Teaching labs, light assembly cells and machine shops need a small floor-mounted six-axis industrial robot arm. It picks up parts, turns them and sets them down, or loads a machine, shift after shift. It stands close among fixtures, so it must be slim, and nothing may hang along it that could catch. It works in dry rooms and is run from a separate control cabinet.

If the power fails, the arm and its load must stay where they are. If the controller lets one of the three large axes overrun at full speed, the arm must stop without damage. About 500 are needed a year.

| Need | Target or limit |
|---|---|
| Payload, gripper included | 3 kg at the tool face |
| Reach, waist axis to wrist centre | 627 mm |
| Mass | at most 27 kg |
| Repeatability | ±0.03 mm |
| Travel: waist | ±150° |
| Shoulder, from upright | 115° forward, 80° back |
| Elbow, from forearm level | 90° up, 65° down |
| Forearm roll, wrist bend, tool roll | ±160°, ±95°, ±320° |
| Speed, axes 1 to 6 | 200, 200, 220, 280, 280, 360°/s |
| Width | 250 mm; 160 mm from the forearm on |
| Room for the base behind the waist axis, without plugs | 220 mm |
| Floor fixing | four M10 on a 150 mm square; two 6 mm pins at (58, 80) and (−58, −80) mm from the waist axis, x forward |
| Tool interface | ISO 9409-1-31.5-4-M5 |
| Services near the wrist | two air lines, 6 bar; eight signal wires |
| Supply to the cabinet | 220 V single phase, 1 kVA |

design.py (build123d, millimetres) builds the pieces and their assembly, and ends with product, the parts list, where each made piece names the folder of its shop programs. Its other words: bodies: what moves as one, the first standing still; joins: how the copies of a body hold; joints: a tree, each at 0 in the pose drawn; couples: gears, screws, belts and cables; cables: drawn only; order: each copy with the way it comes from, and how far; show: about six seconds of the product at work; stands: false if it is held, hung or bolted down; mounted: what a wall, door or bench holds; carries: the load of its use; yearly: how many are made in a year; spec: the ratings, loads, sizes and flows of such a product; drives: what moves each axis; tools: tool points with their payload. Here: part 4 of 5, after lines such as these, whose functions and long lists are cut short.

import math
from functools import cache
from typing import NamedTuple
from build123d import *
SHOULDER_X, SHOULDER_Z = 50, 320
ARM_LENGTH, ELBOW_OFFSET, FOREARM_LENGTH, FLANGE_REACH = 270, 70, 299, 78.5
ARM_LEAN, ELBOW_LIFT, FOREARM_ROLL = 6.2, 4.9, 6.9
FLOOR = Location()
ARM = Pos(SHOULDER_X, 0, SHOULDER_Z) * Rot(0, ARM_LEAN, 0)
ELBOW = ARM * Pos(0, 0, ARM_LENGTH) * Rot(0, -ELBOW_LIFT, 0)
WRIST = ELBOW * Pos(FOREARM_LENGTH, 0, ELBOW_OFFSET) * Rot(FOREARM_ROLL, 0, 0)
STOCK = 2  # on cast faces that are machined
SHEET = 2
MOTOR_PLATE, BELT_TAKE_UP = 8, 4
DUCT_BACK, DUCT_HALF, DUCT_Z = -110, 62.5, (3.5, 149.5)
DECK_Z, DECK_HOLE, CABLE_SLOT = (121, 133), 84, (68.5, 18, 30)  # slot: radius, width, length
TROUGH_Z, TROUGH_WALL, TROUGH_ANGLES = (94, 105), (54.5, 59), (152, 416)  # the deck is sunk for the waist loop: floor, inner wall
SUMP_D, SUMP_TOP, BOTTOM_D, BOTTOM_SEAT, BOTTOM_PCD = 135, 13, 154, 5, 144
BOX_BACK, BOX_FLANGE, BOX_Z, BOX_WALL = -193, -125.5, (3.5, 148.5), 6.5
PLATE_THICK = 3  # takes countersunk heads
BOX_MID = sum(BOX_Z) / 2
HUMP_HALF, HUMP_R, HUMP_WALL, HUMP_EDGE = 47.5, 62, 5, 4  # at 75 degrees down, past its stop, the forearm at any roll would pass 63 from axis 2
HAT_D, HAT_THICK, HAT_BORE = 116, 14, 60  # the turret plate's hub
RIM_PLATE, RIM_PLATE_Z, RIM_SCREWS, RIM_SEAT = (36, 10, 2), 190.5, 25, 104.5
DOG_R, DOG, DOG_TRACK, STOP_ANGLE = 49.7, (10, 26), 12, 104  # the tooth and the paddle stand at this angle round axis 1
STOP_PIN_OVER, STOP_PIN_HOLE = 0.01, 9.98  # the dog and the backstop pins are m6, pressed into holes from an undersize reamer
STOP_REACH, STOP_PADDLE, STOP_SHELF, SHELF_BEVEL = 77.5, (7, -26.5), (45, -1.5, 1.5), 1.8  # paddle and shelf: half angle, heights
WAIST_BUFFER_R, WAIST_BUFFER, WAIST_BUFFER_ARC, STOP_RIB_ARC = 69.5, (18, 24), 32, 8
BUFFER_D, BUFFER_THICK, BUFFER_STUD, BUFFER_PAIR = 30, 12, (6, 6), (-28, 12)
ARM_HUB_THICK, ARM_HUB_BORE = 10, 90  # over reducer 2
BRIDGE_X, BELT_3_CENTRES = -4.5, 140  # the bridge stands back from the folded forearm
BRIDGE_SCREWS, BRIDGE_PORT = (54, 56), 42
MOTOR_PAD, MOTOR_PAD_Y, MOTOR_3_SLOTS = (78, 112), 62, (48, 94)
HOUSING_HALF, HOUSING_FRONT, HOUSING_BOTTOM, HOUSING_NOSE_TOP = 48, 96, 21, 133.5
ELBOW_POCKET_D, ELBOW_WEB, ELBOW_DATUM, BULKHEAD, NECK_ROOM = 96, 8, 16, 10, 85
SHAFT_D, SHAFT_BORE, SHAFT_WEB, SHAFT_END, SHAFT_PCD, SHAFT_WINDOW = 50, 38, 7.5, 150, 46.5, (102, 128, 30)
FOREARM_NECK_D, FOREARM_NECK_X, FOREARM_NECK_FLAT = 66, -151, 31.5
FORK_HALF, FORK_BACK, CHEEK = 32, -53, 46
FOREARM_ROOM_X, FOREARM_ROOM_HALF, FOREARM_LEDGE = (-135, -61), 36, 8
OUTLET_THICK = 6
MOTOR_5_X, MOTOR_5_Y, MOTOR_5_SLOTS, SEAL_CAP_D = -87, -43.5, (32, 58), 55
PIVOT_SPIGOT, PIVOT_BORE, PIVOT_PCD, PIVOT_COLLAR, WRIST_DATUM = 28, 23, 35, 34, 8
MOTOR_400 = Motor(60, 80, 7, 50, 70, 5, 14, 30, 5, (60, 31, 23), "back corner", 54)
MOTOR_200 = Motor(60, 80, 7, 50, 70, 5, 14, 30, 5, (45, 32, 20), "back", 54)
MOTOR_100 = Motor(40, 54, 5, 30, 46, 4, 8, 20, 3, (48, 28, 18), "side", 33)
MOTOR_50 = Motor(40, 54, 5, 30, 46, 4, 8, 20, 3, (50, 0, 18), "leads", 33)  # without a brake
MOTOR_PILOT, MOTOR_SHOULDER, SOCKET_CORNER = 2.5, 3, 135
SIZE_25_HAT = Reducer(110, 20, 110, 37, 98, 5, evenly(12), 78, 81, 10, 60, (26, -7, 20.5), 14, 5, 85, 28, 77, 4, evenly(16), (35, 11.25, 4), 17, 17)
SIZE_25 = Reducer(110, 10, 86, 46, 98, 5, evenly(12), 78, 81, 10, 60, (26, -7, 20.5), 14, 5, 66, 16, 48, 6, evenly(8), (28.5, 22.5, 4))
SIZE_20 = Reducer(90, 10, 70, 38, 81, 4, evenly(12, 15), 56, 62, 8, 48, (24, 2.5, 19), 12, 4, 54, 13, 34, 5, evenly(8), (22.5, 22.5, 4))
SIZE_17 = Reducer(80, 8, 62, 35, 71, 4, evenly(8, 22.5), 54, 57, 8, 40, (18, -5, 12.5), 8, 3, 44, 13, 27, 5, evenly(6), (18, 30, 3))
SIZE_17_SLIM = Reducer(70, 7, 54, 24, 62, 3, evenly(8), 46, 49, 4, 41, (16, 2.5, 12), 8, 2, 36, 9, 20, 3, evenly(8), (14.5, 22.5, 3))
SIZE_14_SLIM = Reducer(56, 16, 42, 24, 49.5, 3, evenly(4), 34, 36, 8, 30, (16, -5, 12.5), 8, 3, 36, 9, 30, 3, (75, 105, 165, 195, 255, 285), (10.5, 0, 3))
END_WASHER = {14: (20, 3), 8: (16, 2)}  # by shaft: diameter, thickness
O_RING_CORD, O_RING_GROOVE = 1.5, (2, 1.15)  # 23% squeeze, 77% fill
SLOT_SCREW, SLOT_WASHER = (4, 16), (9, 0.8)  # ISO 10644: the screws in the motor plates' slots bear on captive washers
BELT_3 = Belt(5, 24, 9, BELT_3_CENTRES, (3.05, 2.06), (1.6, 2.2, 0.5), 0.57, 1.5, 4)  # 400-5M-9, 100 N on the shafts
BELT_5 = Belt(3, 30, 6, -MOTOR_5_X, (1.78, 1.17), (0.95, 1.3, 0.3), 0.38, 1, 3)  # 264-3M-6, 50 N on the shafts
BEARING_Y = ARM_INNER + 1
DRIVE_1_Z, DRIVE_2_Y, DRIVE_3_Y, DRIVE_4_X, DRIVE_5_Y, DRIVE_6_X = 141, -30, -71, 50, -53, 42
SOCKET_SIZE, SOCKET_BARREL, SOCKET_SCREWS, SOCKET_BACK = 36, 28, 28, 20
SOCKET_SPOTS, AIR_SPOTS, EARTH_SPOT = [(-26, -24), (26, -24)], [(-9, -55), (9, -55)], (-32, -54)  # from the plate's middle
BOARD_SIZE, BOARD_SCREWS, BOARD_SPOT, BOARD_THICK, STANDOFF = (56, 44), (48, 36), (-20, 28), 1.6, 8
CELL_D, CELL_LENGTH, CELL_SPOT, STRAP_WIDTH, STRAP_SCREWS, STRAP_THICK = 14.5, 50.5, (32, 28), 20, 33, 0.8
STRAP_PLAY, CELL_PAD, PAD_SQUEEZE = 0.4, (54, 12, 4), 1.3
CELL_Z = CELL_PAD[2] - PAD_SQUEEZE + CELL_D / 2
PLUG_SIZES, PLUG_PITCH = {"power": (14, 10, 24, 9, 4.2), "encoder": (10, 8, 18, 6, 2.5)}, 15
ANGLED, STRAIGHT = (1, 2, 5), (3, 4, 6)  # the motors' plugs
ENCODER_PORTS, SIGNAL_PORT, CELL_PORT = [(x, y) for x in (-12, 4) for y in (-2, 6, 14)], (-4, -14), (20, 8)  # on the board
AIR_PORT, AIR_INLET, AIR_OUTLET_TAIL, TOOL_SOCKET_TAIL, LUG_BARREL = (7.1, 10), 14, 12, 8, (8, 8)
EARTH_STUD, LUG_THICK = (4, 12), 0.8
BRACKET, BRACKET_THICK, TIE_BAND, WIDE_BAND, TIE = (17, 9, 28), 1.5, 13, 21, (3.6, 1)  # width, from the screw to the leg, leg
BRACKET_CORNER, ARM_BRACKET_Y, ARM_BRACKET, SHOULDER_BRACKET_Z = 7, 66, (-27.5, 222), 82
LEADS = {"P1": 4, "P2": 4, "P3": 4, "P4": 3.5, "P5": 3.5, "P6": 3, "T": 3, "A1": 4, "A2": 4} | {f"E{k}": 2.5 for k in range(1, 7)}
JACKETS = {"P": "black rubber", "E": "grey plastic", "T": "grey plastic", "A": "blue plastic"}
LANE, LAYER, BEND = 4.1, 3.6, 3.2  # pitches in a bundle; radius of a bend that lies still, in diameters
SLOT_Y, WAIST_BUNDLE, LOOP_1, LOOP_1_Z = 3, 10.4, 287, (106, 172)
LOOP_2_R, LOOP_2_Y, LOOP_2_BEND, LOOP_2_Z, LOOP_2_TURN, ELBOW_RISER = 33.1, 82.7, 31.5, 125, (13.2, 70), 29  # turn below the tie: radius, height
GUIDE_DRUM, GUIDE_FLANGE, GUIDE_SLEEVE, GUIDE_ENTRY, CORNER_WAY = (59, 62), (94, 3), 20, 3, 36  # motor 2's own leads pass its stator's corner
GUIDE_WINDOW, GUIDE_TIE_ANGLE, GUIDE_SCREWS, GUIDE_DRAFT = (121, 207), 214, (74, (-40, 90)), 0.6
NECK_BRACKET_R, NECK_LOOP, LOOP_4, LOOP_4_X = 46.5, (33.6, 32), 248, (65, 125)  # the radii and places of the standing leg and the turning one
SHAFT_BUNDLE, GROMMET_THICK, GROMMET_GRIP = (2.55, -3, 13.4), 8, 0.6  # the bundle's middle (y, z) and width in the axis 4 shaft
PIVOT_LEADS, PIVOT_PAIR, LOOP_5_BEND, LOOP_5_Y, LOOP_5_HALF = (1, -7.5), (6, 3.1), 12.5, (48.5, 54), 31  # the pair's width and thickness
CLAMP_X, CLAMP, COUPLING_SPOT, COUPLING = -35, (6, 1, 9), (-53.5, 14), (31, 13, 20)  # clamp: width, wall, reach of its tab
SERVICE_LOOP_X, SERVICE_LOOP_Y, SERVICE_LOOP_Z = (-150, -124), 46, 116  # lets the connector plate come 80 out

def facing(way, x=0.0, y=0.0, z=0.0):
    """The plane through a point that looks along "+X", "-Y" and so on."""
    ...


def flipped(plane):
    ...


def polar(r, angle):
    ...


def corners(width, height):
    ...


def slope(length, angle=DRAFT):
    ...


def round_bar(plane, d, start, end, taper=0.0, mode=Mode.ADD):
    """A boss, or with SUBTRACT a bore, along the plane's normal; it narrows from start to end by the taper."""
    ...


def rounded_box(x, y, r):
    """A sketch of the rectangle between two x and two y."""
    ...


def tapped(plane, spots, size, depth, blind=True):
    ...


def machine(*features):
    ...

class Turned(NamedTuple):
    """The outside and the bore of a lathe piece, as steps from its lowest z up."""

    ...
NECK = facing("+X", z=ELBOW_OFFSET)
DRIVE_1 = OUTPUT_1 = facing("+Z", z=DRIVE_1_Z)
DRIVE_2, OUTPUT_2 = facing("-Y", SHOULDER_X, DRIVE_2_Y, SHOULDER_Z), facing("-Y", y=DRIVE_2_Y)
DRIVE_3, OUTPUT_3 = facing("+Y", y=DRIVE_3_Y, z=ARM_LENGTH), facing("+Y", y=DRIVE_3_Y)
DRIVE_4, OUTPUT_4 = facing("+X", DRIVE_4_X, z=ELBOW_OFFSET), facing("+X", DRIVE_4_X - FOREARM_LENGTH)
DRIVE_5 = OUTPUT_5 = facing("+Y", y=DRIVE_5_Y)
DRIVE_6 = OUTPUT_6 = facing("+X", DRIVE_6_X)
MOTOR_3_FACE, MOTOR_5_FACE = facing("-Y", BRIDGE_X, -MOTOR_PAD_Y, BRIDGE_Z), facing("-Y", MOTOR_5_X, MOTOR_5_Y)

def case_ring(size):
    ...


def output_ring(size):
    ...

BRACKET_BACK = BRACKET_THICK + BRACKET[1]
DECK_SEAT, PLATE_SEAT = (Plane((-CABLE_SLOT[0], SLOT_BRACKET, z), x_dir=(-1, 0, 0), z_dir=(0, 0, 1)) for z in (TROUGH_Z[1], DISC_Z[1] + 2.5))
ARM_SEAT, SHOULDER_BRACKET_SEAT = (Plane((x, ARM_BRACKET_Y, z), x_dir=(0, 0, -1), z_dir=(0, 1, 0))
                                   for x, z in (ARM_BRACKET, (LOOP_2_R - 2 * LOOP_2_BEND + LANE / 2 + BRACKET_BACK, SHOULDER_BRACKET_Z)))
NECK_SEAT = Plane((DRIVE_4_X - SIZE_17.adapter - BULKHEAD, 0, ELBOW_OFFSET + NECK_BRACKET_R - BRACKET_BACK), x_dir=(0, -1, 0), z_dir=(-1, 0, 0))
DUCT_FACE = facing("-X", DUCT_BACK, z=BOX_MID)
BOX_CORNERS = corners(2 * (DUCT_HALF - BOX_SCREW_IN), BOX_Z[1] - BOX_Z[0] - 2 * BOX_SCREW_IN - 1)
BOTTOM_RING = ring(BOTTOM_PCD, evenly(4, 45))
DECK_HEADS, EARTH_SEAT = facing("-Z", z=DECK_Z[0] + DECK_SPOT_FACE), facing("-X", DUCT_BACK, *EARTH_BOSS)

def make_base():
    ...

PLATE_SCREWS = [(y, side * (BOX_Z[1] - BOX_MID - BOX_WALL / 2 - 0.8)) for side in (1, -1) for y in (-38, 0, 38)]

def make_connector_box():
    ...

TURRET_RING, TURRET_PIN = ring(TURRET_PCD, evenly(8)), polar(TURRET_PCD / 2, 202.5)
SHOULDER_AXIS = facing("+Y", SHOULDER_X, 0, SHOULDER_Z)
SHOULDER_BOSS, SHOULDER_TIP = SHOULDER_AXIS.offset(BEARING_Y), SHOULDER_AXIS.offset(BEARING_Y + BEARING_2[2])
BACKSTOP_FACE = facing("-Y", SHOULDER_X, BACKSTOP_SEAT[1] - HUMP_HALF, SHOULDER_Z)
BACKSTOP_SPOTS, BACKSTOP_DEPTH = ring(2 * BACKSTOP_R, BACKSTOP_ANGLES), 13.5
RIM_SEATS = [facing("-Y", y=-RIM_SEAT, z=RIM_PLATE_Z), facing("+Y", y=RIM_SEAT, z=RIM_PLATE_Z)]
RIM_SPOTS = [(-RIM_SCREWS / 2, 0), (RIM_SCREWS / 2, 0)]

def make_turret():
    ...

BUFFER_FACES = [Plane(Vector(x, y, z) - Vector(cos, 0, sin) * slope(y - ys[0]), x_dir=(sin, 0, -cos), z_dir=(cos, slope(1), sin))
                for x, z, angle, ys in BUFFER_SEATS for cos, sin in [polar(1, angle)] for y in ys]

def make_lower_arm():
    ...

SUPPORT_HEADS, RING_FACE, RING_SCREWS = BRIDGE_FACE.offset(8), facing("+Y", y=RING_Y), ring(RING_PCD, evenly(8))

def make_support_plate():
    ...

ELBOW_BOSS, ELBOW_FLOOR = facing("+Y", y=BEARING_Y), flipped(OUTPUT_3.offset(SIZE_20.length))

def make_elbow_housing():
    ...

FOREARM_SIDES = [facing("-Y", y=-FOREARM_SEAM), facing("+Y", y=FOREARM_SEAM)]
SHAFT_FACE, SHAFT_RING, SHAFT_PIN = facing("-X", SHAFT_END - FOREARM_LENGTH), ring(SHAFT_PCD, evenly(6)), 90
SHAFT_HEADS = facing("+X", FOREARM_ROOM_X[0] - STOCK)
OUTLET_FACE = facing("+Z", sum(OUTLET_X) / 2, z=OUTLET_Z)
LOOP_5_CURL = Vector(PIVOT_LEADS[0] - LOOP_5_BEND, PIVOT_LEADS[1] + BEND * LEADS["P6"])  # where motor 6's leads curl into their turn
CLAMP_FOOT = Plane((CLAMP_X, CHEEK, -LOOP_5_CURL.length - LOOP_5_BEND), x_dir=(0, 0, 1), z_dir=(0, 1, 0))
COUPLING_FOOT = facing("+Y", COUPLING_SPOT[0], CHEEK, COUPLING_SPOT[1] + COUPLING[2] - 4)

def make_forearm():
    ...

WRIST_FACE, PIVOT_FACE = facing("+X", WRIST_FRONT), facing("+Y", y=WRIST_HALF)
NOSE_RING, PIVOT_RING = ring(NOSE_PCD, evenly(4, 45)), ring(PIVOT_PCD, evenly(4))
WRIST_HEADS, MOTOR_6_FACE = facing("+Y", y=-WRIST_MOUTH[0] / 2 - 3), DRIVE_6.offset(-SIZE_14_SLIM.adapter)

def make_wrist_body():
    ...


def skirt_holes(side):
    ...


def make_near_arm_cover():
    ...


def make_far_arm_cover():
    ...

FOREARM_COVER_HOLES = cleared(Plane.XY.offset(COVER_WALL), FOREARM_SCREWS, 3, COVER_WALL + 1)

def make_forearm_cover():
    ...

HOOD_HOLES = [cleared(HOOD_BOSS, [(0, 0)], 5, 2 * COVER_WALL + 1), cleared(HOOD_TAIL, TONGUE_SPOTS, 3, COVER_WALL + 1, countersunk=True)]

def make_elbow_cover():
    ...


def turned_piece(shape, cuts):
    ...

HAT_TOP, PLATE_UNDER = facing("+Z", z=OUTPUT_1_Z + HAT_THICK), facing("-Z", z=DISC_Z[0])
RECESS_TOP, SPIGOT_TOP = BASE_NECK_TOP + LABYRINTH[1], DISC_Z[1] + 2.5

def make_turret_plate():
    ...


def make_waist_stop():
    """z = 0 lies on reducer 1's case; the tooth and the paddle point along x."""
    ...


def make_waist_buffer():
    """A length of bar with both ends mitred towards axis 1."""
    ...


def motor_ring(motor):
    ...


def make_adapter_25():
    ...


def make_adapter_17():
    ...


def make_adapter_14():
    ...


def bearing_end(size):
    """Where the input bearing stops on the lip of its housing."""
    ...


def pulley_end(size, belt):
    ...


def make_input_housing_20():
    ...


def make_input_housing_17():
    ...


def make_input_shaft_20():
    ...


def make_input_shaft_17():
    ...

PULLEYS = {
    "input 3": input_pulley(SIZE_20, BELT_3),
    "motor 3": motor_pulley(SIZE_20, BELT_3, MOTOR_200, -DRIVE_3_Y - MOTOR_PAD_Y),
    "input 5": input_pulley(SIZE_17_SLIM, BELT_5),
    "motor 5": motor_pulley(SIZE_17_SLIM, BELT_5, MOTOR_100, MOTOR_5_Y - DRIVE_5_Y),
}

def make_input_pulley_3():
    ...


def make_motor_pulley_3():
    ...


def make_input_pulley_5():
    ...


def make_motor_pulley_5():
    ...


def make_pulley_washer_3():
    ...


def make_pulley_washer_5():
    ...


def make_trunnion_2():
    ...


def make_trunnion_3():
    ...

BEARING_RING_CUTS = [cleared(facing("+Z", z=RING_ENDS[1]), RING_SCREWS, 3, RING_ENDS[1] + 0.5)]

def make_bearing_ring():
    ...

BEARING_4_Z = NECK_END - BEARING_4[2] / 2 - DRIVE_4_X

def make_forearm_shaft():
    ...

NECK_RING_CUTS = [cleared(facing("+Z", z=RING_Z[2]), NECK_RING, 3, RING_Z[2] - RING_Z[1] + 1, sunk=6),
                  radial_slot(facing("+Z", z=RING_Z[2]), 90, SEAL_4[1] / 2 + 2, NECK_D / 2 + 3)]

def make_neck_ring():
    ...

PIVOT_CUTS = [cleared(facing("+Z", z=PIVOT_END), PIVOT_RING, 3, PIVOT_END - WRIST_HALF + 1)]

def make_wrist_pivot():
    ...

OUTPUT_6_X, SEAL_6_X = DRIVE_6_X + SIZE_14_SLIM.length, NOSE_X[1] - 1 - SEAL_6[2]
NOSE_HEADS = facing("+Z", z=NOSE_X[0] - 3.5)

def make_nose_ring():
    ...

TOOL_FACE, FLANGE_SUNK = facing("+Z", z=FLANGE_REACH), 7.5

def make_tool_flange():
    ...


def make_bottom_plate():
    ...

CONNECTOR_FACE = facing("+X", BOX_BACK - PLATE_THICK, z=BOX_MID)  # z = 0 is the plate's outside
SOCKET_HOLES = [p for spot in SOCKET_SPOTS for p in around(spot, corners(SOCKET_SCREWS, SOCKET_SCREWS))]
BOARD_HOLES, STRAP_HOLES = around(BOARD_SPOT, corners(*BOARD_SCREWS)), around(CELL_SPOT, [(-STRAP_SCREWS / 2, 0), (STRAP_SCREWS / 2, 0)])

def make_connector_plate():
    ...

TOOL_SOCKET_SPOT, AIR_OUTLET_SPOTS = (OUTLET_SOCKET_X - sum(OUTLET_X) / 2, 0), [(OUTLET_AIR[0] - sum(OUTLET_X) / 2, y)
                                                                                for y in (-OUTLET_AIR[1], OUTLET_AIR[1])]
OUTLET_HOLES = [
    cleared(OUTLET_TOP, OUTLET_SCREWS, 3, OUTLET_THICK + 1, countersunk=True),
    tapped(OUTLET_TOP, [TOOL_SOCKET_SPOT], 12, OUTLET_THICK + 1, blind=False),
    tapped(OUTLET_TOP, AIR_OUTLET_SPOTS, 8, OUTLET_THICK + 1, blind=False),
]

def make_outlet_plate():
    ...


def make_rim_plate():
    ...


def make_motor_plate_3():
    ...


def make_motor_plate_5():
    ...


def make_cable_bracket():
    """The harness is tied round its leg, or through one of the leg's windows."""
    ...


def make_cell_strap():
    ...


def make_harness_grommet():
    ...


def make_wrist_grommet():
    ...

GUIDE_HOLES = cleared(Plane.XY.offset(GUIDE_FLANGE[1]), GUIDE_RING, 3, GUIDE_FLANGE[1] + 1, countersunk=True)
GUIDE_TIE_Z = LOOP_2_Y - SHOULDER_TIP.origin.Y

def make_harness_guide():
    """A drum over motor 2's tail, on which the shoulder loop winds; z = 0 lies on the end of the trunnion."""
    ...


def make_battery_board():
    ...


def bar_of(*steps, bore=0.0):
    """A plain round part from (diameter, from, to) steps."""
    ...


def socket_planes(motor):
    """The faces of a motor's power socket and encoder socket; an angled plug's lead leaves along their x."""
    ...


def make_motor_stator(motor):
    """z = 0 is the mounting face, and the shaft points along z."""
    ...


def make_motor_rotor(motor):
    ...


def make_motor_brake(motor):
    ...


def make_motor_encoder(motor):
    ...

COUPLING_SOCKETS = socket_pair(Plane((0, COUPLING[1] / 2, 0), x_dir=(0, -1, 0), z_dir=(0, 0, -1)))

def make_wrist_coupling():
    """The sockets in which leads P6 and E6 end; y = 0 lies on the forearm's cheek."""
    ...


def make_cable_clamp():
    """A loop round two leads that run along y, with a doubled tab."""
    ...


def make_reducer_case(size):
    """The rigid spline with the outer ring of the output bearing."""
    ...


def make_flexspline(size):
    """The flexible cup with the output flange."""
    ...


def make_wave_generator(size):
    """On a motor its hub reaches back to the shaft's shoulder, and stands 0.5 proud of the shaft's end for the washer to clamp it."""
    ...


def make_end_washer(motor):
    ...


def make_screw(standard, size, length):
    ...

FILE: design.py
def make_slot_screw():
    """A socket cap screw with its captive washer; z = 0 lies under the washer."""
    with BuildPart() as screw:
        with Locations((0, 0, SLOT_WASHER[1])):
            add(make_screw("ISO4762", *SLOT_SCREW))
        round_bar(Plane.XY, SLOT_WASHER[0], 0, SLOT_WASHER[1])
    return screw.part


def make_hex(across, height, bore):
    """A nut or a spacer."""
    with BuildPart() as part:
        with BuildSketch():
            RegularPolygon(across / 2, 6, major_radius=False)
            Circle(bore / 2, mode=Mode.SUBTRACT)
        extrude(amount=height)
    return part.part


def make_buffer():
    """Solid, and bonded to a steel disc with a stud."""
    with BuildPart() as buffer:
        add(bar_of((BUFFER_D, 0, BUFFER_THICK), (BUFFER_STUD[0], -BUFFER_STUD[1], 0)))
        fillet(buffer.edges().sort_by(Axis.Z)[-1], 1)
    return buffer.part


def make_hardened_pin(size):
    return turned_piece(Turned([(size[0] + STOP_PIN_OVER, 0, size[1])]), [])


def make_lock_nut():
    with BuildPart() as nut:
        add([make_hex(7, 3.2, 4), bar_of((6.4, 3.2, 5), bore=4)])
    return nut.part


PANEL_SOCKET_HOLES = tapped(Plane.XY, corners(SOCKET_SCREWS, SOCKET_SCREWS), 3, 5, blind=False)._replace(plane=flipped(Plane.XY))


def make_panel_socket():
    """It is screwed to the plate from outside, and its keyed mouth is flush with the outside."""
    with BuildPart() as socket:
        with BuildSketch():
            RectangleRounded(SOCKET_SIZE, SOCKET_SIZE, 4)
        extrude(amount=5)
        round_bar(Plane.XY, SOCKET_BARREL, -PLATE_THICK, SOCKET_BACK)
        round_bar(Plane.XY, SOCKET_BARREL - 4, -PLATE_THICK, 10, mode=Mode.SUBTRACT)
        with Locations((0, SOCKET_BARREL / 2 - 2, 4)):
            Box(3, 2.5, 13)
        with PolarLocations(7, 8):
            Cylinder(0.8, 11, align=(Align.CENTER, Align.CENTER, Align.MIN))
        machine(PANEL_SOCKET_HOLES)
    return socket.part


def make_cell_pad():
    with BuildPart() as pad:
        Box(*CELL_PAD, align=(Align.CENTER, Align.CENTER, Align.MIN))
    return pad.part


def make_earth_lug():
    """A flag terminal."""
    with BuildPart() as lug:
        with BuildSketch():
            Circle(4.5)
            Rectangle(LUG_BARREL[0] + 2, 4, align=(Align.MAX, Align.CENTER))
            Circle(2.15, mode=Mode.SUBTRACT)
        extrude(amount=LUG_THICK)
        round_bar(facing("+Z", -LUG_BARREL[0]), 3.6, 0, LUG_BARREL[1])
    return lug.part


def make_cable_tie(width, depth):
    """Drawn shut round a bracket's leg, whose back is at y = 0, and the bundle in front of it."""
    with BuildPart() as tie:
        with BuildSketch():
            for grow, mode in ((TIE[1], Mode.ADD), (0, Mode.SUBTRACT)):
                add(rounded_box((-width / 2 - grow, width / 2 + grow), (-grow, depth + grow), grow + 0.1), mode=mode)
        extrude(amount=TIE[0] / 2, both=True)
        with Locations((0, -TIE[1] - 1.5, 0)):
            Box(5, 3, TIE[0] + 1.5)
    return tie.part


def make_air_inlet():
    """It is screwed into the inner end of an air port; the supply's fitting goes into the outer end."""
    return bar_of((5, -4, 0), (9, 0, AIR_INLET), bore=2.5)


def make_air_outlet():
    with BuildPart() as union:
        add(bar_of((10, 0, 3), (8, -OUTLET_THICK, 0), (3.5, -AIR_OUTLET_TAIL, -OUTLET_THICK), bore=2))
        round_bar(Plane.XY, 5, -2, 3, mode=Mode.SUBTRACT)  # M5 port for the tool's fitting
    return union.part


def make_tool_socket():
    with BuildPart() as socket:
        add(bar_of((20.5, 0, 10), (12, -TOOL_SOCKET_TAIL, 0)))
        fillet(socket.edges().sort_by(Axis.Z)[-1], 1)
    return socket.part


def make_blanking_plug():
    with BuildPart() as plug:
        add(bar_of((11.5, 0, 3.5), (5, -6, 0)))
        with BuildSketch(Plane.XY.offset(3.5)):
            RegularPolygon(1.5, 6, major_radius=False)
        extrude(amount=-2.5, mode=Mode.SUBTRACT)
    return plug.part


# ---------------------------------------------------------------- where the copies stand
def at(link, plane, z=0.0, angle=0.0):
    return link * plane.location * Pos(0, 0, z) * Rot(0, 0, angle)


def spots_on(place, spots, z=0.0):
    return [place * Pos(u, v, z) for u, v in spots]


OVER = Rot(180, 0, 0)
SIZES = {1: SIZE_25_HAT, 2: SIZE_25, 3: SIZE_20, 4: SIZE_17, 5: SIZE_17_SLIM, 6: SIZE_14_SLIM}
MOTORS = {1: MOTOR_400, 2: MOTOR_400, 3: MOTOR_200, 4: MOTOR_100, 5: MOTOR_100, 6: MOTOR_50}
BELTS = {3: BELT_3, 5: BELT_5}
CASE = {1: at(FLOOR, DRIVE_1), 2: at(FLOOR, DRIVE_2), 3: at(ARM, DRIVE_3), 4: at(ELBOW, DRIVE_4), 5: at(WRIST, DRIVE_5), 6: at(WRIST, DRIVE_6)}
OUTPUT = {1: at(FLOOR, OUTPUT_1), 2: at(ARM, OUTPUT_2), 3: at(ELBOW, OUTPUT_3), 4: at(WRIST, OUTPUT_4), 5: at(WRIST, OUTPUT_5),
          6: at(WRIST, OUTPUT_6)}
MOTOR = {k: CASE[k] * Pos(0, 0, -SIZES[k].adapter) * Rot(0, 0, angle) for k, angle in ((1, 90), (2, 0), (4, 90), (6, 0))}
MOTOR.update({3: at(ARM, MOTOR_3_FACE), 5: at(WRIST, MOTOR_5_FACE, angle=180)})
WAVE = {k: CASE[k] if k in BELTS else MOTOR[k] * Pos(0, 0, SIZES[k].adapter) for k in CASE}
INPUT_PULLEY = {k: CASE[k] * Pos(0, 0, bearing_end(SIZES[k])) * OVER for k in BELTS}
INPUT_WASHER = {k: CASE[k] * Pos(0, 0, pulley_end(SIZES[k], BELTS[k])) * OVER for k in BELTS}
MOTOR_WASHER = {k: MOTOR[k] * Pos(0, 0, MOTOR_SHOULDER + PULLEYS[f"motor {k}"][0].outside[-1][2]) for k in BELTS}
BELT = {k: MOTOR_WASHER[k] * Rot(0, 0, angle) * Pos(0, 0, -BELTS[k].width - 0.3)
        for k, angle in ((3, math.degrees(math.acos(-BRIDGE_X / BELT_3_CENTRES))), (5, 180))}
END_WASHERS = {k: WAVE[k] * Pos(0, 0, SIZES[k].hub[2]) for k in SIZES if k not in BELTS}
INPUT_BEARINGS = {k: CASE[k] * Pos(0, 0, bearing_end(SIZES[k])) for k in BELTS}
PILOT_BEARINGS = {k: CASE[k] * Pos(0, 0, SIZES[k].length - SIZES[k].out_thick) for k in BELTS}
SUPPORT_BEARING = {2: at(ARM, facing("+Y", y=BEARING_Y)), 3: at(ARM, facing("+Y", y=BEARING_Y, z=ARM_LENGTH)),
                   4: CASE[4] * Pos(0, 0, BEARING_4_Z), 5: at(WRIST, facing("+Y", y=PIVOT_COLLAR))}
WRIST_COUPLING = WRIST * Pos(COUPLING_SPOT[0], CHEEK, COUPLING_SPOT[1])
PLUGS = {k: [at(MOTOR[k], plane) for plane in socket_planes(MOTORS[k])] for k in MOTORS} | {6: [at(WRIST_COUPLING, p) for p in COUPLING_SOCKETS]}
PANEL, OUTLET, NOSE_AXIS = at(FLOOR, CONNECTOR_FACE), at(WRIST, OUTLET_FACE), at(WRIST, facing("+X"))
FOREARM_COVERS = [at(WRIST, side) for side in FOREARM_SIDES]
RIM_PLATES = [at(FLOOR, seat) for seat in RIM_SEATS]
BUFFERS, BACKSTOPS = [at(ARM, face) for face in BUFFER_FACES], spots_on(at(FLOOR, BACKSTOP_FACE), BACKSTOP_SPOTS, -BACKSTOP_DEPTH)
STOP = CASE[1] * Pos(0, 0, SIZE_25_HAT.flange) * Rot(0, 0, STOP_ANGLE)
WAIST_BUFFERS = [Rot(0, 0, STOP_ANGLE + side * (STOP_PADDLE[0] + WAIST_BUFFER_ARC / 2)) * Pos(0, 0, DECK_Z[1]) for side in (1, -1)]
BOTTOM = Pos(0, 0, BOTTOM_SEAT - SHEET)
BOARD = PANEL * Pos(*BOARD_SPOT, PLATE_THICK + STANDOFF)
STRAP = PANEL * Pos(*CELL_SPOT, PLATE_THICK) * Rot(0, 0, 90)
CELL = STRAP * Pos(0, 0, CELL_Z) * Rot(0, 90, 0)
EARTH = PANEL * Pos(*EARTH_SPOT, PLATE_THICK)
LUGS = [EARTH, EARTH * Pos(0, 0, LUG_THICK) * Rot(0, 0, 180), at(FLOOR, EARTH_SEAT)]
OUTPUT_PIN = {k: OUTPUT[k] * Pos(*polar(*SIZES[k].pin[:2]), SIZES[k].length - SIZES[k].pin[2]) for k in SIZES}
BRACKET_SEATS = {"deck": ("base", at(FLOOR, DECK_SEAT)), "plate": ("turret", at(FLOOR, PLATE_SEAT)), "arm": ("lower arm", at(ARM, ARM_SEAT)),
                 "neck": ("elbow", at(ELBOW, NECK_SEAT)), "shoulder": ("lower arm", at(ARM, SHOULDER_BRACKET_SEAT))}
BRACKETS = [seat * Pos(0, 0, BRACKET_THICK) * Rot(0, 180, 0) if key == "deck" else seat for key, (_, seat) in BRACKET_SEATS.items()]
TIE_AT, WIDE_TIE_AT = (Pos(0, BRACKET[1], BRACKET[2] - band / 2) for band in (TIE_BAND, WIDE_BAND))
GUIDE, WIDE_TIE_DEPTH = at(FLOOR, SHOULDER_TIP), BRACKET_THICK + LAYER + LANE + 0.1
GUIDE_TIE = GUIDE * Rot(0, 0, 90 - GUIDE_TIE_ANGLE) * Pos(0, 0.06 - GUIDE_DRUM[0] / 2 - WIDE_TIE_DEPTH, GUIDE_TIE_Z)
O_RING_SEAT = Pos(0, 0, O_RING_CORD / 2 - O_RING_GROOVE[1])
GROMMET = at(WRIST, facing("+X", SHAFT_END - FOREARM_LENGTH - GROMMET_THICK - 1))
WRIST_GROMMET = at(WRIST, PIVOT_FACE, -3.5)


def case_screws(k):
    """They pass the flange and the adapter: from the front of a direct drive, from behind a belt-driven one, and from under the base's deck."""
    size = SIZES[k]
    if k == 1:
        return spots_on(at(FLOOR, DECK_HEADS), case_ring(size))
    return spots_on(CASE[k] * OVER, case_ring(size), size.adapter) if k in BELTS else spots_on(CASE[k], case_ring(size), size.flange)


def motor_screws(k):
    return spots_on(MOTOR[k] * OVER, motor_ring(MOTORS[k]), MOTORS[k].flange)


def output_screws(k, grip):
    return spots_on(OUTPUT[k], output_ring(SIZES[k]), SIZES[k].length + grip)


def wave_screw(k):
    motor = MOTORS[k]
    return f"Countersunk screw M{motor.screw - 1}x10", f"rotor {k}", [END_WASHERS[k] * Pos(0, 0, END_WASHER[motor.shaft][1])]


def heads(link, *patterns, lift=0.0):
    return [link * place for holes in patterns for place in holes.places(lift)]


# Each set of screws: its size, the body that it moves with, and the places of its heads.
# All take medium thread locker, except those through the ABS covers, which it would craze, and the earth screw.
SCREWS = {
    "motor 1": ("Screw M5x14", "base", motor_screws(1)),
    "motor 2": ("Screw M5x14", "turret", motor_screws(2)),
    "motor 3": ("Screw M5x14", "lower arm", motor_screws(3)),
    "motor 4": ("Screw M4x10", "elbow", motor_screws(4)),
    "motor 5": ("Screw M4x12", "forearm", motor_screws(5)),
    "motor 6": ("Screw M4x12", "wrist", motor_screws(6)),
    "case 1": ("Screw M5x30", "base", case_screws(1)),
    "case 2": ("Screw M5x30", "turret", case_screws(2)),
    "case 3": ("Screw M4x25", "lower arm", case_screws(3)),
    "case 4": ("Screw M4x25", "elbow", case_screws(4)),
    "case 5": ("Screw M3x20", "forearm", case_screws(5)),
    "case 6": ("Screw M3x30", "wrist", case_screws(6)),
    "output 1": ("Screw M4x20", "turret", output_screws(1, HAT_THICK)),
    "output 2": ("Screw M6x20", "lower arm", output_screws(2, ARM_HUB_THICK)),
    "output 3": ("Screw M5x16", "elbow", output_screws(3, ELBOW_WEB)),
    "output 4": ("Screw M5x16", "forearm", output_screws(4, SHAFT_WEB)),
    "output 5": ("Screw M3x10", "wrist", output_screws(5, WRIST_HEADS.origin.Y - DRIVE_5_Y - SIZE_17_SLIM.length)),
    "output 6": ("Screw M3x10", "flange", output_screws(6, FLANGE_REACH - FLANGE_SUNK - OUTPUT_6_X)),
    **{f"wave {k}": wave_screw(k) for k in END_WASHERS},
    "input pulley 3": ("Countersunk screw M4x10", "input 3", [INPUT_WASHER[3] * Pos(0, 0, BELT_3.rim)]),
    "motor pulley 3": ("Countersunk screw M4x10", "rotor 3", [MOTOR_WASHER[3] * Pos(0, 0, BELT_3.rim)]),
    "input pulley 5": ("Countersunk screw M3x10", "input 5", [INPUT_WASHER[5] * Pos(0, 0, BELT_5.rim)]),
    "motor pulley 5": ("Countersunk screw M3x10", "rotor 5", [MOTOR_WASHER[5] * Pos(0, 0, BELT_5.rim)]),
    "motor plate 3": ("Screw M4x16", "lower arm", spots_on(MOTOR[3], corners(*MOTOR_3_SLOTS), MOTOR_PLATE)),
    "motor plate 5": ("Screw M4x16", "forearm", spots_on(MOTOR[5], corners(*MOTOR_5_SLOTS), MOTOR_PLATE)),
    "bottom": ("Button screw M4x10", "base", spots_on(BOTTOM * OVER, BOTTOM_RING)),
    "box": ("Screw M4x25", "base", spots_on(at(FLOOR, DUCT_FACE), BOX_CORNERS, DUCT_BACK - BOX_FLANGE)),
    "panel": ("Countersunk screw M3x8", "base", spots_on(PANEL * OVER, PLATE_SCREWS)),
    "sockets": ("Countersunk screw M3x8", "base", [p * OVER for p in spots_on(PANEL, SOCKET_HOLES)]),
    "spacers": ("Countersunk screw M3x6", "base", [p * OVER for p in spots_on(PANEL, BOARD_HOLES)]),
    "strap": ("Countersunk screw M3x8", "base", [p * OVER for p in spots_on(PANEL, STRAP_HOLES)]),
    **{f"bracket {key}": ("Screw M4x8", body, [seat * Pos(0, 0, BRACKET_THICK)]) for key, (body, seat) in BRACKET_SEATS.items()},
    "earth": ("Screw M4x8", "base", [LUGS[2] * Pos(0, 0, LUG_THICK)]),
    "guide": ("Countersunk screw M3x8", "turret", heads(GUIDE, GUIDE_HOLES)),
    "coupling": ("Screw M3x20", "forearm", [at(WRIST, COUPLING_FOOT, COUPLING[1])]),
    "clamp": ("Screw M3x6", "forearm", [at(WRIST, CLAMP_FOOT) * Pos(CLAMP[2], 0, 2 * CLAMP[1])]),
    "board": ("Screw M3x6", "base", spots_on(BOARD, corners(*BOARD_SCREWS), BOARD_THICK)),

    "turret": ("Screw M5x16", "turret", spots_on(at(FLOOR, PLATE_UNDER), TURRET_RING, -5.5)),
    "rim plates": ("Button screw M3x6", "turret", [p for plate in RIM_PLATES for p in spots_on(plate, RIM_SPOTS, RIM_PLATE[2])]),
    "support": ("Screw M5x16", "lower arm", spots_on(at(ARM, SUPPORT_HEADS), corners(*BRIDGE_SCREWS))),
    "bearing ring": ("Screw M3x12", "lower arm", heads(at(ARM, RING_FACE), *BEARING_RING_CUTS)),
    "arm covers": ("Countersunk screw M3x8", "lower arm", heads(ARM, *skirt_holes(-1), *skirt_holes(1))),
    "neck": ("Screw M3x12", "elbow", heads(CASE[4], NECK_RING_CUTS[0], lift=-6)),
    "hood top": ("Button screw M5x12", "elbow", heads(ELBOW, HOOD_HOLES[0])),
    "hood tail": ("Countersunk screw M3x8", "elbow", heads(ELBOW, HOOD_HOLES[1])),
    "forearm": ("Screw M4x20", "forearm", spots_on(at(WRIST, SHAFT_HEADS), SHAFT_RING)),
    "outlet": ("Countersunk screw M3x12", "forearm", heads(OUTLET, OUTLET_HOLES[0])),
    "forearm covers": ("Button screw M3x8", "forearm", [p for cover in FOREARM_COVERS for p in heads(cover, FOREARM_COVER_HOLES)]),
    "pivot": ("Screw M3x16", "wrist", heads(at(WRIST, facing("+Y")), *PIVOT_CUTS)),
    "nose": ("Screw M3x20", "wrist", spots_on(at(NOSE_AXIS, NOSE_HEADS), NOSE_RING)),
}
STANDARDS = {"Screw": "ISO4762", "Button screw": "ISO7380", "Countersunk screw": "ISO10642"}


def screws(name):
    kind, size = name.rsplit(" M", 1)
    screw = make_screw(STANDARDS[kind], *map(int, size.split("x")))
    return [place * screw for which, _, places in SCREWS.values() if which == name for place in places]


def screw_names(key):
    name, _, places = SCREWS[key]
    before = sum(len(SCREWS[k][2]) for k in list(SCREWS)[: list(SCREWS).index(key)] if SCREWS[k][0] == name)
    return [f"{name}-{before + n + 1}" for n in range(len(places))]


def copies(piece, *places):
    return [place * piece for place in places]


def way(place, x, y, z):
    return (place * Pos(x, y, z)).position - place.position


# ---------------------------------------------------------------- harness
def stations(points, radii):
    """Places and headings along a line of points whose corners are rounded."""
    points = [Vector(p) for p in points]
    found = [(points[0], (points[1] - points[0]).normalized())]
    for a, corner, b, radius in zip(points, points[1:], points[2:], radii):
        u, v = (corner - a).normalized(), (b - corner).normalized()
        angle = u.get_angle(v)
        if angle > 0.5:
            start, inward, count = corner - u * slope(radius, angle / 2), (v - u * u.dot(v)).normalized(), math.ceil(angle / 46)
            for cos, sin in (polar(1, angle * k / count) for k in range(count + 1)):
                found.append((start + (u * sin + inward * (1 - cos)) * radius, u * cos + inward * sin))
    return found + [(points[-1], (points[-1] - points[-2]).normalized())]


def bent(body, frame, d, *points, radii=None):
    return [(body, (frame * Pos(p)).position, way(frame, *heading)) for p, heading in stations(points, radii or [BEND * d] * len(points))]


def wound(bodies, frame, d, r, *points, shrink=0.0):
    """A run that lies on a cylinder round the frame's z, through (angle, z) or (angle, z, bend radius) corners. It passes to the last body
    where it turns back, and its radius shrinks by so much for each mm along z."""
    flat = stations([(math.radians(p[0]) * r, p[1]) for p in points], [p[2] if len(p) > 2 else BEND * d for p in points[1:]])
    body, run = bodies[0], []
    for (a, heading), (b, _) in zip(flat, [*flat[1:], flat[-1]]):
        count = math.ceil(abs(b.X - a.X) / r / 0.7 + 0.01)
        body = bodies[-1] if heading.X < -0.1 else body
        for p in (a + (b - a) * (k / count) for k in range(count)):
            turned, here = frame * Rot(0, 0, math.degrees(p.X / r)), r - shrink * (p.Y - points[0][1])
            run.append((body, (turned * Pos(here, 0, p.Y)).position, way(turned, -shrink * heading.Y, heading.X, heading.Y)))
    return run


def turn_back(start, r, a, b):
    """The two corners of a rolling bend that begins at an angle and crosses from height a to b."""
    radius = abs(b - a) / 2
    return [(start + math.degrees(radius / r), z, radius) for z in (a, b)]


def into_plug(name, link, straight=20):
    """The last two points of a motor's power lead (P) or encoder lead (E), in the link's frame."""
    k, n = int(name[1]), "PE".index(name[0])
    plug, (_, thick, length, depth, _) = link.inverse() * PLUGS[k][n], list(PLUG_SIZES.values())[n]
    return [(plug * (Pos(length - thick / 2 + out, 0, thick / 2) if k in ANGLED else Pos(0, 0, length - depth + out))).position for out in (straight, 0)]


def lanes(*rows):
    """Where each lead lies in a bundle: across it from the middle, and through it from the first row."""
    found, rows = {}, [{name: LEADS[name] + 0.1 for name in row.split()} for row in rows]
    depths = [max(row.values()) for row in rows]
    for k, row in enumerate(rows):
        widths, layer = list(row.values()), sum(depths[:k]) + (depths[k] - depths[0]) / 2
        found |= {name: (sum(widths[:n]) + (widths[n] - sum(widths)) / 2, layer) for n, name in enumerate(row)}
    return found


AT_WAIST = lanes("P2 P3 A1 A2", "P4 P5 P6 T", "E2 E3 E4 E5 E6")
AT_SHOULDER = lanes("P3 P4 P5 A1 A2", "E3 E4 E5 E6 P6 T")
AT_ELBOW = lanes("E4 E5 P5", "T P6 E6", "P4 A1 A2")
AT_NECK = lanes("A1 P5 T E6")
AT_NECK |= {name: (AT_NECK[under][0], LANE) for name, under in (("A2", "A1"), ("P6", "P5"), ("E5", "T"))}


def on_panel(spot, z, shift=(0, 0)):
    return (PANEL * Pos(spot[0] + shift[0], spot[1] + shift[1], PLATE_THICK + z)).position


def on_board(port):
    return on_panel(BOARD_SPOT, STANDOFF + BOARD_THICK, port)


def source(name):
    if name[0] == "P":
        return on_panel(SOCKET_SPOTS[0], SOCKET_BACK, polar(7, 60 * int(name[1]) - 60))
    if name[0] == "E":
        return on_board(ENCODER_PORTS[int(name[1]) - 1])
    return on_panel(SOCKET_SPOTS[1], SOCKET_BACK, (-4, -4)) if name == "T" else on_panel(AIR_SPOTS[int(name[1]) - 1],
                                                                                         AIR_PORT[1] - PLATE_THICK + AIR_INLET)


def service_loop(name):
    """Slack in the connector box: the encoder leads bow to the far side, the others up."""
    start, (x0, x1) = source(name), SERVICE_LOOP_X
    if name[0] == "E":
        y, x = SERVICE_LOOP_Y + int(name[1]), x0 - 18
        return [start, (x, start.Y, start.Z), (x, y, start.Z), (x + 30, y, start.Z)]
    z = SERVICE_LOOP_Z + start.Z / 4
    return [start, (x0, start.Y, start.Z), (x0, start.Y, z), (x1, start.Y, z)]


def through_base(name, d):
    """Up through the trough's floor, round axis 1 in a rolling loop, and up through the turret plate."""
    lead = service_loop(name)
    x1 = lead[-1][0]
    if name in ("P1", "E1"):
        (near, plug), y, z = into_plug(name, FLOOR, 14), -14 - 6 * (name == "P1"), 2 * SUMP_TOP + 8
        return bent("base", FLOOR, d, *lead, (x1, y, z), (near.X - 34, y, z), near, plug)
    lane, layer = AT_WAIST[name]
    r, height, low, high = CABLE_SLOT[0] + lane, 50 - 2 * layer + lane, LOOP_1_Z[0] + layer, LOOP_1_Z[1] - layer
    slot = 180 - math.degrees((SLOT_Y + layer) / r)
    x, y = polar(r, slot)
    return [
        *bent("base", FLOOR, d, *lead, (x1, y, height), (x, y, height), (x, y, TROUGH_Z[0] - 16)),
        *wound(["base", "turret"], FLOOR, d, r, (slot, TROUGH_Z[0] - 5), (slot, low), *turn_back(LOOP_1, r, low, high), (slot, high), (slot, SPIGOT_TOP + 10)),
    ]


def through_shoulder(name, d):
    """Up behind motor 2, along it through the trunnion, half round the guide, and up the arm's front into a rolling loop that ends at a tie."""
    x, y = tuple(through_base(name, d)[-1][1])[:2]
    rise, axis = [(x, y, SPIGOT_TOP + 20), (x, y, 223 + AT_WAIST[name][0] / 2)], at(FLOOR, flipped(SHOULDER_AXIS))
    if name in ("P2", "E2"):
        (near, plug), (turn, y) = into_plug(name, FLOOR, 2.3), (-3.1, -5) if name == "P2" else (3.1, -1)
        u, v = polar(CORNER_WAY, SOCKET_CORNER + turn)
        x, z = SHOULDER_X - CORNER_WAY - 1, SHOULDER_Z + v
        return bent("turret", FLOOR, d, *rise, (x, y, SHOULDER_Z - 38), (x, y, z), (SHOULDER_X + u, 22, z), (SHOULDER_X + u, plug.Y, z), near, plug)
    lane, layer = AT_SHOULDER[name]
    r, y, across, z = LOOP_2_R + layer, LOOP_2_Y + lane, 12 - lane, SHOULDER_Z + GUIDE_ENTRY + lane
    entry, back = 180 - math.degrees(math.asin((GUIDE_ENTRY + lane) / r)), SHOULDER_X - r - 0.3
    bend, tight = LOOP_2_BEND + layer, LOOP_2_TURN[0] - layer
    top, tied, low = LOOP_2_Z + layer + bend, r - 2 * bend, LOOP_2_TURN[1] - tight  # the outer row has a little slack over the inner
    return [
        *bent("turret", FLOOR, d, *rise, (back, across, SHOULDER_Z - 38), (back, across, z), (back, HUMP_HALF - 5, z)),
        *wound(["turret"], axis, d, r, (entry, -BEARING_Y), (entry, -y), (360 - ARM_LEAN, -y)),
        *bent("lower arm", ARM, d, (r, y, 12), (r, y, top), (tied, y, top), (tied, y, low), (tied - 2 * tight, y, low),
              (tied - 2 * tight, y, LOOP_2_TURN[1] + 3), radii=[bend, bend, tight, tight]),
    ]


def through_elbow(name, d):
    """Up the arm's back to its second bracket, and through the elbow's trunnion, where the bundle twists."""
    start = (ARM.inverse() * Pos(through_shoulder(name, d)[-1][1])).position
    if name[1:] == "3":
        (near, plug), under = into_plug(name, ARM), SUPPORT_HEADS.origin.Y + STOCK + LANE
        return bent("lower arm", ARM, d, start, start + Vector(0, 0, 10), (start.X + 3, under, near.Z - 22), (start.X + 3, under, near.Z),
                    (near.X, under, near.Z), plug)
    lane, layer = AT_ELBOW[name]
    b, (x, z) = layer - LAYER, ARM_BRACKET
    x, y = x - BRACKET_BACK - 1.5 * LANE, ARM_BRACKET_Y + BRACKET[2] - TIE_BAND / 2 + b
    heading = Vector(-x, 0, ARM_LENGTH - z - 18).normalized()
    side, bore = Vector(heading.Z, 0, -heading.X) * lane, Vector(0, y, ARM_LENGTH) + heading * b
    run = bent("lower arm", ARM, d, start, start + Vector(0, 0, 25), (x + lane, y, z - 26), (x + lane, y, z + 18 - lane / 2), bore + side,
               bore + side - Vector(0, BEND * LANE + 1, 0))
    entry = [(lane, HOUSING_HALF, b), (lane, ELBOW_RISER + b, b)]
    if name[1:] == "4":
        above, plug = into_plug(name, ELBOW, 18 if name == "P4" else 12)
        return run + bent("elbow", ELBOW, d, *entry, (above.X, ELBOW_RISER + b, ELBOW_OFFSET), (above.X, ELBOW_RISER + b, above.Z), above, plug)
    c, layer = AT_NECK[name]
    z = ELBOW_OFFSET + NECK_BRACKET_R + LANE / 2 + layer
    return run + bent("elbow", ELBOW, d, *entry, (lane - 18, ELBOW_RISER + b, 98 + b), (-14 + c / 2, c, z), (DRIVE_4_X - 4, c, z))


def through_forearm(name, d):
    """Round axis 4 in a rolling loop, through the window of its shaft, and on into the forearm."""
    c, layer = AT_NECK[name]
    (standing, turning), z, inward = (r + layer for r in NECK_LOOP), NECK_BRACKET_R + LANE / 2 + layer, c - AT_NECK["A1"][0]
    first, second = LOOP_4_X[0] + inward, LOOP_4_X[1] - inward
    start, back = math.degrees(math.atan2(z, c) + math.acos(standing / math.hypot(z, c))), second - FOREARM_LENGTH
    y, low = SHAFT_BUNDLE[0] + layer - LANE / 2, SHAFT_BUNDLE[1] - c
    dive = math.degrees(math.asin((BEND * d - y) / (turning - BEND * d)))
    leave = Vector(polar(turning, 90 + dive))
    top = leave.Y + slope(y - leave.X, dive)
    run = [
        *bent("elbow", ELBOW * Pos(0, 0, ELBOW_OFFSET), d, (DRIVE_4_X - 4, c, z), (first, c, z), (first, *polar(standing, start)))[1:-1],
        *wound(["elbow", "forearm"], at(ELBOW, NECK), d, standing, (start, first), *turn_back(LOOP_4, standing, first, second),
               (100 + dive + FOREARM_ROLL, second), shrink=(standing - turning) / (second - first)),
        *bent("forearm", WRIST, d, (back, leave.X, leave.Y), (back, y, top), (back, y, low), (FOREARM_NECK_X, y, low))[1:],
    ]
    bore = (FOREARM_NECK_X + 3, y, low)
    if name[1:] == "5":
        near, plug = into_plug(name, WRIST, 3)
        return run + bent("forearm", WRIST, d, bore, (FOREARM_ROOM_X[0] - 3, y, low), (near.X, y, near.Z), plug)
    if name[1:] == "6":
        x = FOREARM_ROOM_X[0] + 13
        end = Vector(COUPLING_SPOT[0] - COUPLING[0] / 2, CHEEK + COUPLING[1] / 2 + y - SHAFT_BUNDLE[0], COUPLING_SPOT[1] + COUPLING[2] - 5 - c)
        return run + bent("forearm", WRIST, d, bore, (x, y, low), (x, end.Y, end.Z), end)
    spot, tail = (TOOL_SOCKET_SPOT, TOOL_SOCKET_TAIL) if name == "T" else (AIR_OUTLET_SPOTS[int(name[1]) - 1], AIR_OUTLET_TAIL)
    end = OUTLET_FACE.from_local_coords((*spot, OUTLET_THICK - tail))
    return run + bent("forearm", WRIST, d, bore, (FOREARM_ROOM_X[0] + 3 if name == "T" else end.X, y, low), end - Vector(0, 0, 8), end)


def round_the_pivot(name, d):
    """A flying lead of motor 6: out through the pivot's grommet, once round axis 5, and through the clamp to its plug."""
    side, axis, (low, high) = (PIVOT_PAIR[0] - d - 0.2) / (2 if name == "P6" else -2), at(WRIST, facing("+Y")), LOOP_5_Y
    (u, v), bend, centre = PIVOT_LEADS, LOOP_5_BEND + side, LOOP_5_CURL
    r, start, curl = centre.length + bend, math.degrees(math.atan2(centre.Y, centre.X)), axis * Pos(centre)
    y, (_, plug) = CHEEK + CLAMP[1] + PIVOT_PAIR[1] / 2, into_plug(name, WRIST)
    return [
        *bent("wrist", axis, d, (u + side, v, MOTOR_50.frame / 2), (u + side, v, low), (u + side, centre.Y + 0.1, low))[:-1],
        *wound(["wrist"], curl, d, bend, (0, low), (start, low)),
        *wound(["wrist"], axis, d, r, (start, low), (270, high)),
        *wound(["forearm"], axis, d, r, (270, high), (450, high)),
        *bent("forearm", WRIST, d, (0, high, -r), (CLAMP_X + CLAMP[0] + 2, y, -r), (plug.X, y, -r), plug)[1:],
    ]


def cable(d, finish, run):
    run = [b for a, b in zip([None, *run], run) if not a or (a[1] - b[1]).length > 1]
    return {"d": d, "finish": finish, "through": [[body, [round(v, 2) for v in p], [round(v, 3) for v in heading]] for body, p, heading in run]}


def lead(name):
    joints = int(name[1]) if name[0] in "PE" else 5
    sections = [through_base, through_shoulder, through_elbow, through_forearm][: {1: 1, 2: 2, 3: 3, 4: 3}.get(joints, 4)]
    return cable(LEADS[name], JACKETS[name[0]], [p for section in sections for p in section(name, LEADS[name])])


def jumper(d, finish, start, end, x, first=None):
    """A short lead that bows forward in the connector box."""
    points = [start, first] if first else [start]
    return cable(d, finish, bent("base", FLOOR, d, *points, (x, points[-1].Y, points[-1].Z), (x, end.Y, end.Z), end))


def earth_strap():
    """From the stud to the base, with a bow that lets the connector plate come out."""
    start, end = ((lug * Pos(-LUG_BARREL[0], 0, LUG_BARREL[1])).position for lug in LUGS[1:])
    x0, x1, y, z = start.X + 12, end.X - 14, 14 - DUCT_HALF, BOX_MID
    return bent("base", FLOOR, 2.5, start, (x0, start.Y, start.Z), (x0, y, start.Z + 14), (x0, y, z), (x1, y, z), (x1, end.Y, end.Z), end)


CELL_TOP = on_panel(CELL_SPOT, CELL_Z, (0, CELL_LENGTH / 2))

# Supply, all from the control cabinet (single-phase 220 V, 1 kVA), whose six servo channels drive the motors:
#   drive bus 310 V: channels 1 and 2, 2.8 A (8.4 A peak); channel 3, 1.6 A (4.8 A); channels 4 and 5, 0.9 A (2.7 A); channel 6, 0.6 A (1.8 A).
#     Channel k reaches motor k by the Power socket and lead Pk: three phases (0.35 mm2 in P1 to P3, 0.2 in P4 and P5, 0.14 in P6),
#     an earth of 0.75 mm2 and, but for P6, a brake pair. All leads are continuous-flex: finely stranded ETFE cores in a thin PUR jacket.
#     P6 and E6 end in the Wrist coupling, into which motor 6's flying leads are plugged.
#     The cabinet's breaker and each channel's current limit protect the leads.
#   24 V, 2 A: the brake outputs of channels 1 to 5, 0.3 A each, by the pair in P1 to P5. The brakes close without current.
#   5 V, 1 A: the six encoders, 0.12 A each, by the Signal socket, the loom to J1 of the Battery board, its fuse F1, and leads E1 to E6 from J2 to J7.
#     Each lead carries 5 V, the battery pair, and the RS-485 pair to the encoder input of its channel.
#   3.6 V, 0.3 mA: the Encoder battery keeps the turn counts, through BT1, the blocking diode D1 and the limiting resistor R1.
#     It lasts a year without mains, and is changed with the cabinet switched on.
#   24 V, 2 A: eight tool wires from the cabinet's I/O, by the Signal socket and lead T to the Tool socket.
#   Air, 6 bar: from the M5 Air ports by the Air inlets and tubes A1 and A2 to the M5 ports of the Air outlets.
#   Stop: the cabinet's two-channel stop circuit opens the drive contactor, drops the brakes and shorts motor 6; the arm has no button of its own.
#   Earth: from the Power socket's leading pins to the Earth stud, and on by a strap to a bare boss of the base. The earth core of Pk bonds
#     motor k, and through its bare adapter or plate and the masked seat the link that carries it (0.06 ohm at the wrist).
#   The Power socket's 32 pins are 18 phases, 5 brake pairs, 2 earths and 2 spares.
# The three rolling loops lie in greased braided sleeves, which also line the slots and the shaft's window; they are not drawn
# The Grease plug in the elbow's neck feeds the loop of axis 4. The reducers and bearings are sealed and greased for life.
cables = [
    *[lead(f"{kind}{k}") for k in MOTORS for kind in "PE"], lead("T"), lead("A1"), lead("A2"),
    *[cable(LEADS[name], JACKETS[name[0]], round_the_pivot(name, LEADS[name])) for name in ("P6", "E6")],
    cable(2.5, "green plastic", earth_strap()),
    jumper(5, "grey plastic", on_panel(SOCKET_SPOTS[1], SOCKET_BACK, (3, 4)), on_board(SIGNAL_PORT), BOX_BACK + 40),
    jumper(2, "red plastic", CELL_TOP, on_board(CELL_PORT), BOX_BACK + 32, CELL_TOP + Vector(0, 0, 7.5)),
    jumper(2.5, "green plastic", on_panel(SOCKET_SPOTS[0], SOCKET_BACK), on_panel(EARTH_SPOT, LUG_BARREL[1], (-LUG_BARREL[0], 0)), BOX_BACK + 32),
]


if __name__ == "__main__":
    assembly = Compound(children=[
        FLOOR * make_base(),  # Base-1
        BOTTOM * make_bottom_plate(),  # Bottom plate-1
        FLOOR * make_connector_box(),  # Connector box-1
        PANEL * make_connector_plate(),  # Connector plate-1
        BOARD * make_battery_board(),  # Battery board-1
        STRAP * make_cell_strap(),  # Cell strap-1
        STOP * make_waist_stop(),  # Waist stop-1
        *copies(make_waist_buffer(), *WAIST_BUFFERS),  # Waist buffer
        FLOOR * make_turret_plate(),  # Turret plate-1
        FLOOR * make_turret(),  # Turret-1
        at(FLOOR, SHOULDER_BOSS) * make_trunnion_2(),  # Trunnion 2-1
        GUIDE * make_harness_guide(),  # Harness guide-1
        *copies(make_rim_plate(), *RIM_PLATES),  # Rim plate
        ARM * make_lower_arm(),  # Lower arm-1
        ARM * make_support_plate(),  # Support plate-1
        at(ARM, RING_FACE) * make_bearing_ring(),  # Bearing ring-1
        ARM * make_near_arm_cover(),  # Near arm cover-1
        ARM * make_far_arm_cover(),  # Far arm cover-1
        ELBOW * make_elbow_housing(),  # Elbow housing-1
        at(ELBOW, ELBOW_BOSS) * make_trunnion_3(),  # Trunnion 3-1
        ELBOW * make_elbow_cover(),  # Elbow cover-1
        CASE[4] * make_neck_ring(),  # Neck ring-1
        OUTPUT[4] * make_forearm_shaft(),  # Forearm shaft-1
        GROMMET * make_harness_grommet(),  # Harness grommet-1
        WRIST * make_forearm(),  # Forearm-1
        *copies(make_forearm_cover(), *FOREARM_COVERS),  # Forearm cover
        OUTLET * make_outlet_plate(),  # Outlet plate-1
        WRIST * make_wrist_body(),  # Wrist body-1
        at(WRIST, facing("+Y")) * make_wrist_pivot(),  # Wrist pivot-1
        WRIST_GROMMET * make_wrist_grommet(),  # Wrist grommet-1
        NOSE_AXIS * make_nose_ring(),  # Nose ring-1
        NOSE_AXIS * make_tool_flange(),  # Tool flange-1
        *copies(make_adapter_25(), CASE[1], CASE[2]),  # Adapter 25
        CASE[4] * make_adapter_17(),  # Adapter 17-1
        CASE[6] * make_adapter_14(),  # Adapter 14-1
        CASE[3] * make_input_housing_20(),  # Input housing 20-1
        CASE[5] * make_input_housing_17(),  # Input housing 17-1
        CASE[3] * make_input_shaft_20(),  # Input shaft 20-1
        CASE[5] * make_input_shaft_17(),  # Input shaft 17-1
        MOTOR[3] * make_motor_plate_3(),  # Motor plate 3-1
        MOTOR[5] * make_motor_plate_5(),  # Motor plate 5-1
        INPUT_PULLEY[3] * make_input_pulley_3(),  # Input pulley 3-1
        INPUT_PULLEY[5] * make_input_pulley_5(),  # Input pulley 5-1
        MOTOR[3] * Pos(0, 0, MOTOR_SHOULDER) * make_motor_pulley_3(),  # Motor pulley 3-1
        MOTOR[5] * Pos(0, 0, MOTOR_SHOULDER) * make_motor_pulley_5(),  # Motor pulley 5-1
        *copies(make_pulley_washer_3(), INPUT_WASHER[3], MOTOR_WASHER[3]),  # Pulley washer 3
        *copies(make_pulley_washer_5(), INPUT_WASHER[5], MOTOR_WASHER[5]),  # Pulley washer 5
        *copies(make_cable_bracket(), *BRACKETS),  # Cable bracket
        *copies(make_cable_tie(BRACKET[0] + 0.1, BRACKET_THICK + WAIST_BUNDLE + 0.1), BRACKETS[0] * TIE_AT, BRACKETS[1] * TIE_AT),  # Waist tie
        BRACKETS[2] * TIE_AT * Rot(0, 90, 0) * make_cable_tie(TIE_BAND + 0.1, BRACKET_THICK + 3 * LANE + 0.2),  # Arm tie-1
        BRACKETS[3] * TIE_AT * make_cable_tie(BRACKET[0] + 0.1, BRACKET_THICK + 2 * LANE + 0.2),  # Elbow tie-1
        *copies(make_cable_tie(WIDE_BAND + 0.1, WIDE_TIE_DEPTH), *[p * Rot(0, 90, 0) for p in (BRACKETS[4] * WIDE_TIE_AT, GUIDE_TIE)]),  # Shoulder tie
        at(WRIST, CLAMP_FOOT) * make_cable_clamp(),  # Cable clamp-1
        WRIST_COUPLING * make_wrist_coupling(),  # Wrist coupling-1
        *copies(make_motor_stator(MOTOR_400), MOTOR[1], MOTOR[2]),  # Motor 400 W stator
        *copies(make_motor_rotor(MOTOR_400), MOTOR[1], MOTOR[2]),  # Motor 400 W rotor
        *copies(make_motor_brake(MOTOR_400), MOTOR[1], MOTOR[2]),  # Motor 400 W brake
        *copies(make_motor_encoder(MOTOR_400), MOTOR[1], MOTOR[2]),  # Motor 400 W encoder
        MOTOR[3] * make_motor_stator(MOTOR_200),  # Motor 200 W stator-1
        MOTOR[3] * make_motor_rotor(MOTOR_200),  # Motor 200 W rotor-1
        MOTOR[3] * make_motor_brake(MOTOR_200),  # Motor 200 W brake-1
        MOTOR[3] * make_motor_encoder(MOTOR_200),  # Motor 200 W encoder-1
        *copies(make_motor_stator(MOTOR_100), MOTOR[4], MOTOR[5]),  # Motor 100 W stator
        *copies(make_motor_rotor(MOTOR_100), MOTOR[4], MOTOR[5]),  # Motor 100 W rotor
        *copies(make_motor_brake(MOTOR_100), MOTOR[4], MOTOR[5]),  # Motor 100 W brake
        *copies(make_motor_encoder(MOTOR_100), MOTOR[4], MOTOR[5]),  # Motor 100 W encoder
        MOTOR[6] * make_motor_stator(MOTOR_50),  # Motor 50 W stator-1
        MOTOR[6] * make_motor_rotor(MOTOR_50),  # Motor 50 W rotor-1
        MOTOR[6] * make_motor_encoder(MOTOR_50),  # Motor 50 W encoder-1
        *copies(make_end_washer(MOTOR_400), END_WASHERS[1], END_WASHERS[2]),  # End washer 14
        *copies(make_end_washer(MOTOR_100), END_WASHERS[4], END_WASHERS[6]),  # End washer 8
        CASE[1] * make_reducer_case(SIZE_25_HAT),  # Reducer 25 hat case-1
        OUTPUT[1] * make_flexspline(SIZE_25_HAT),  # Reducer 25 hat flexspline-1
        WAVE[1] * make_wave_generator(SIZE_25_HAT),  # Reducer 25 hat wave generator-1
        CASE[2] * make_reducer_case(SIZE_25),  # Reducer 25 case-1
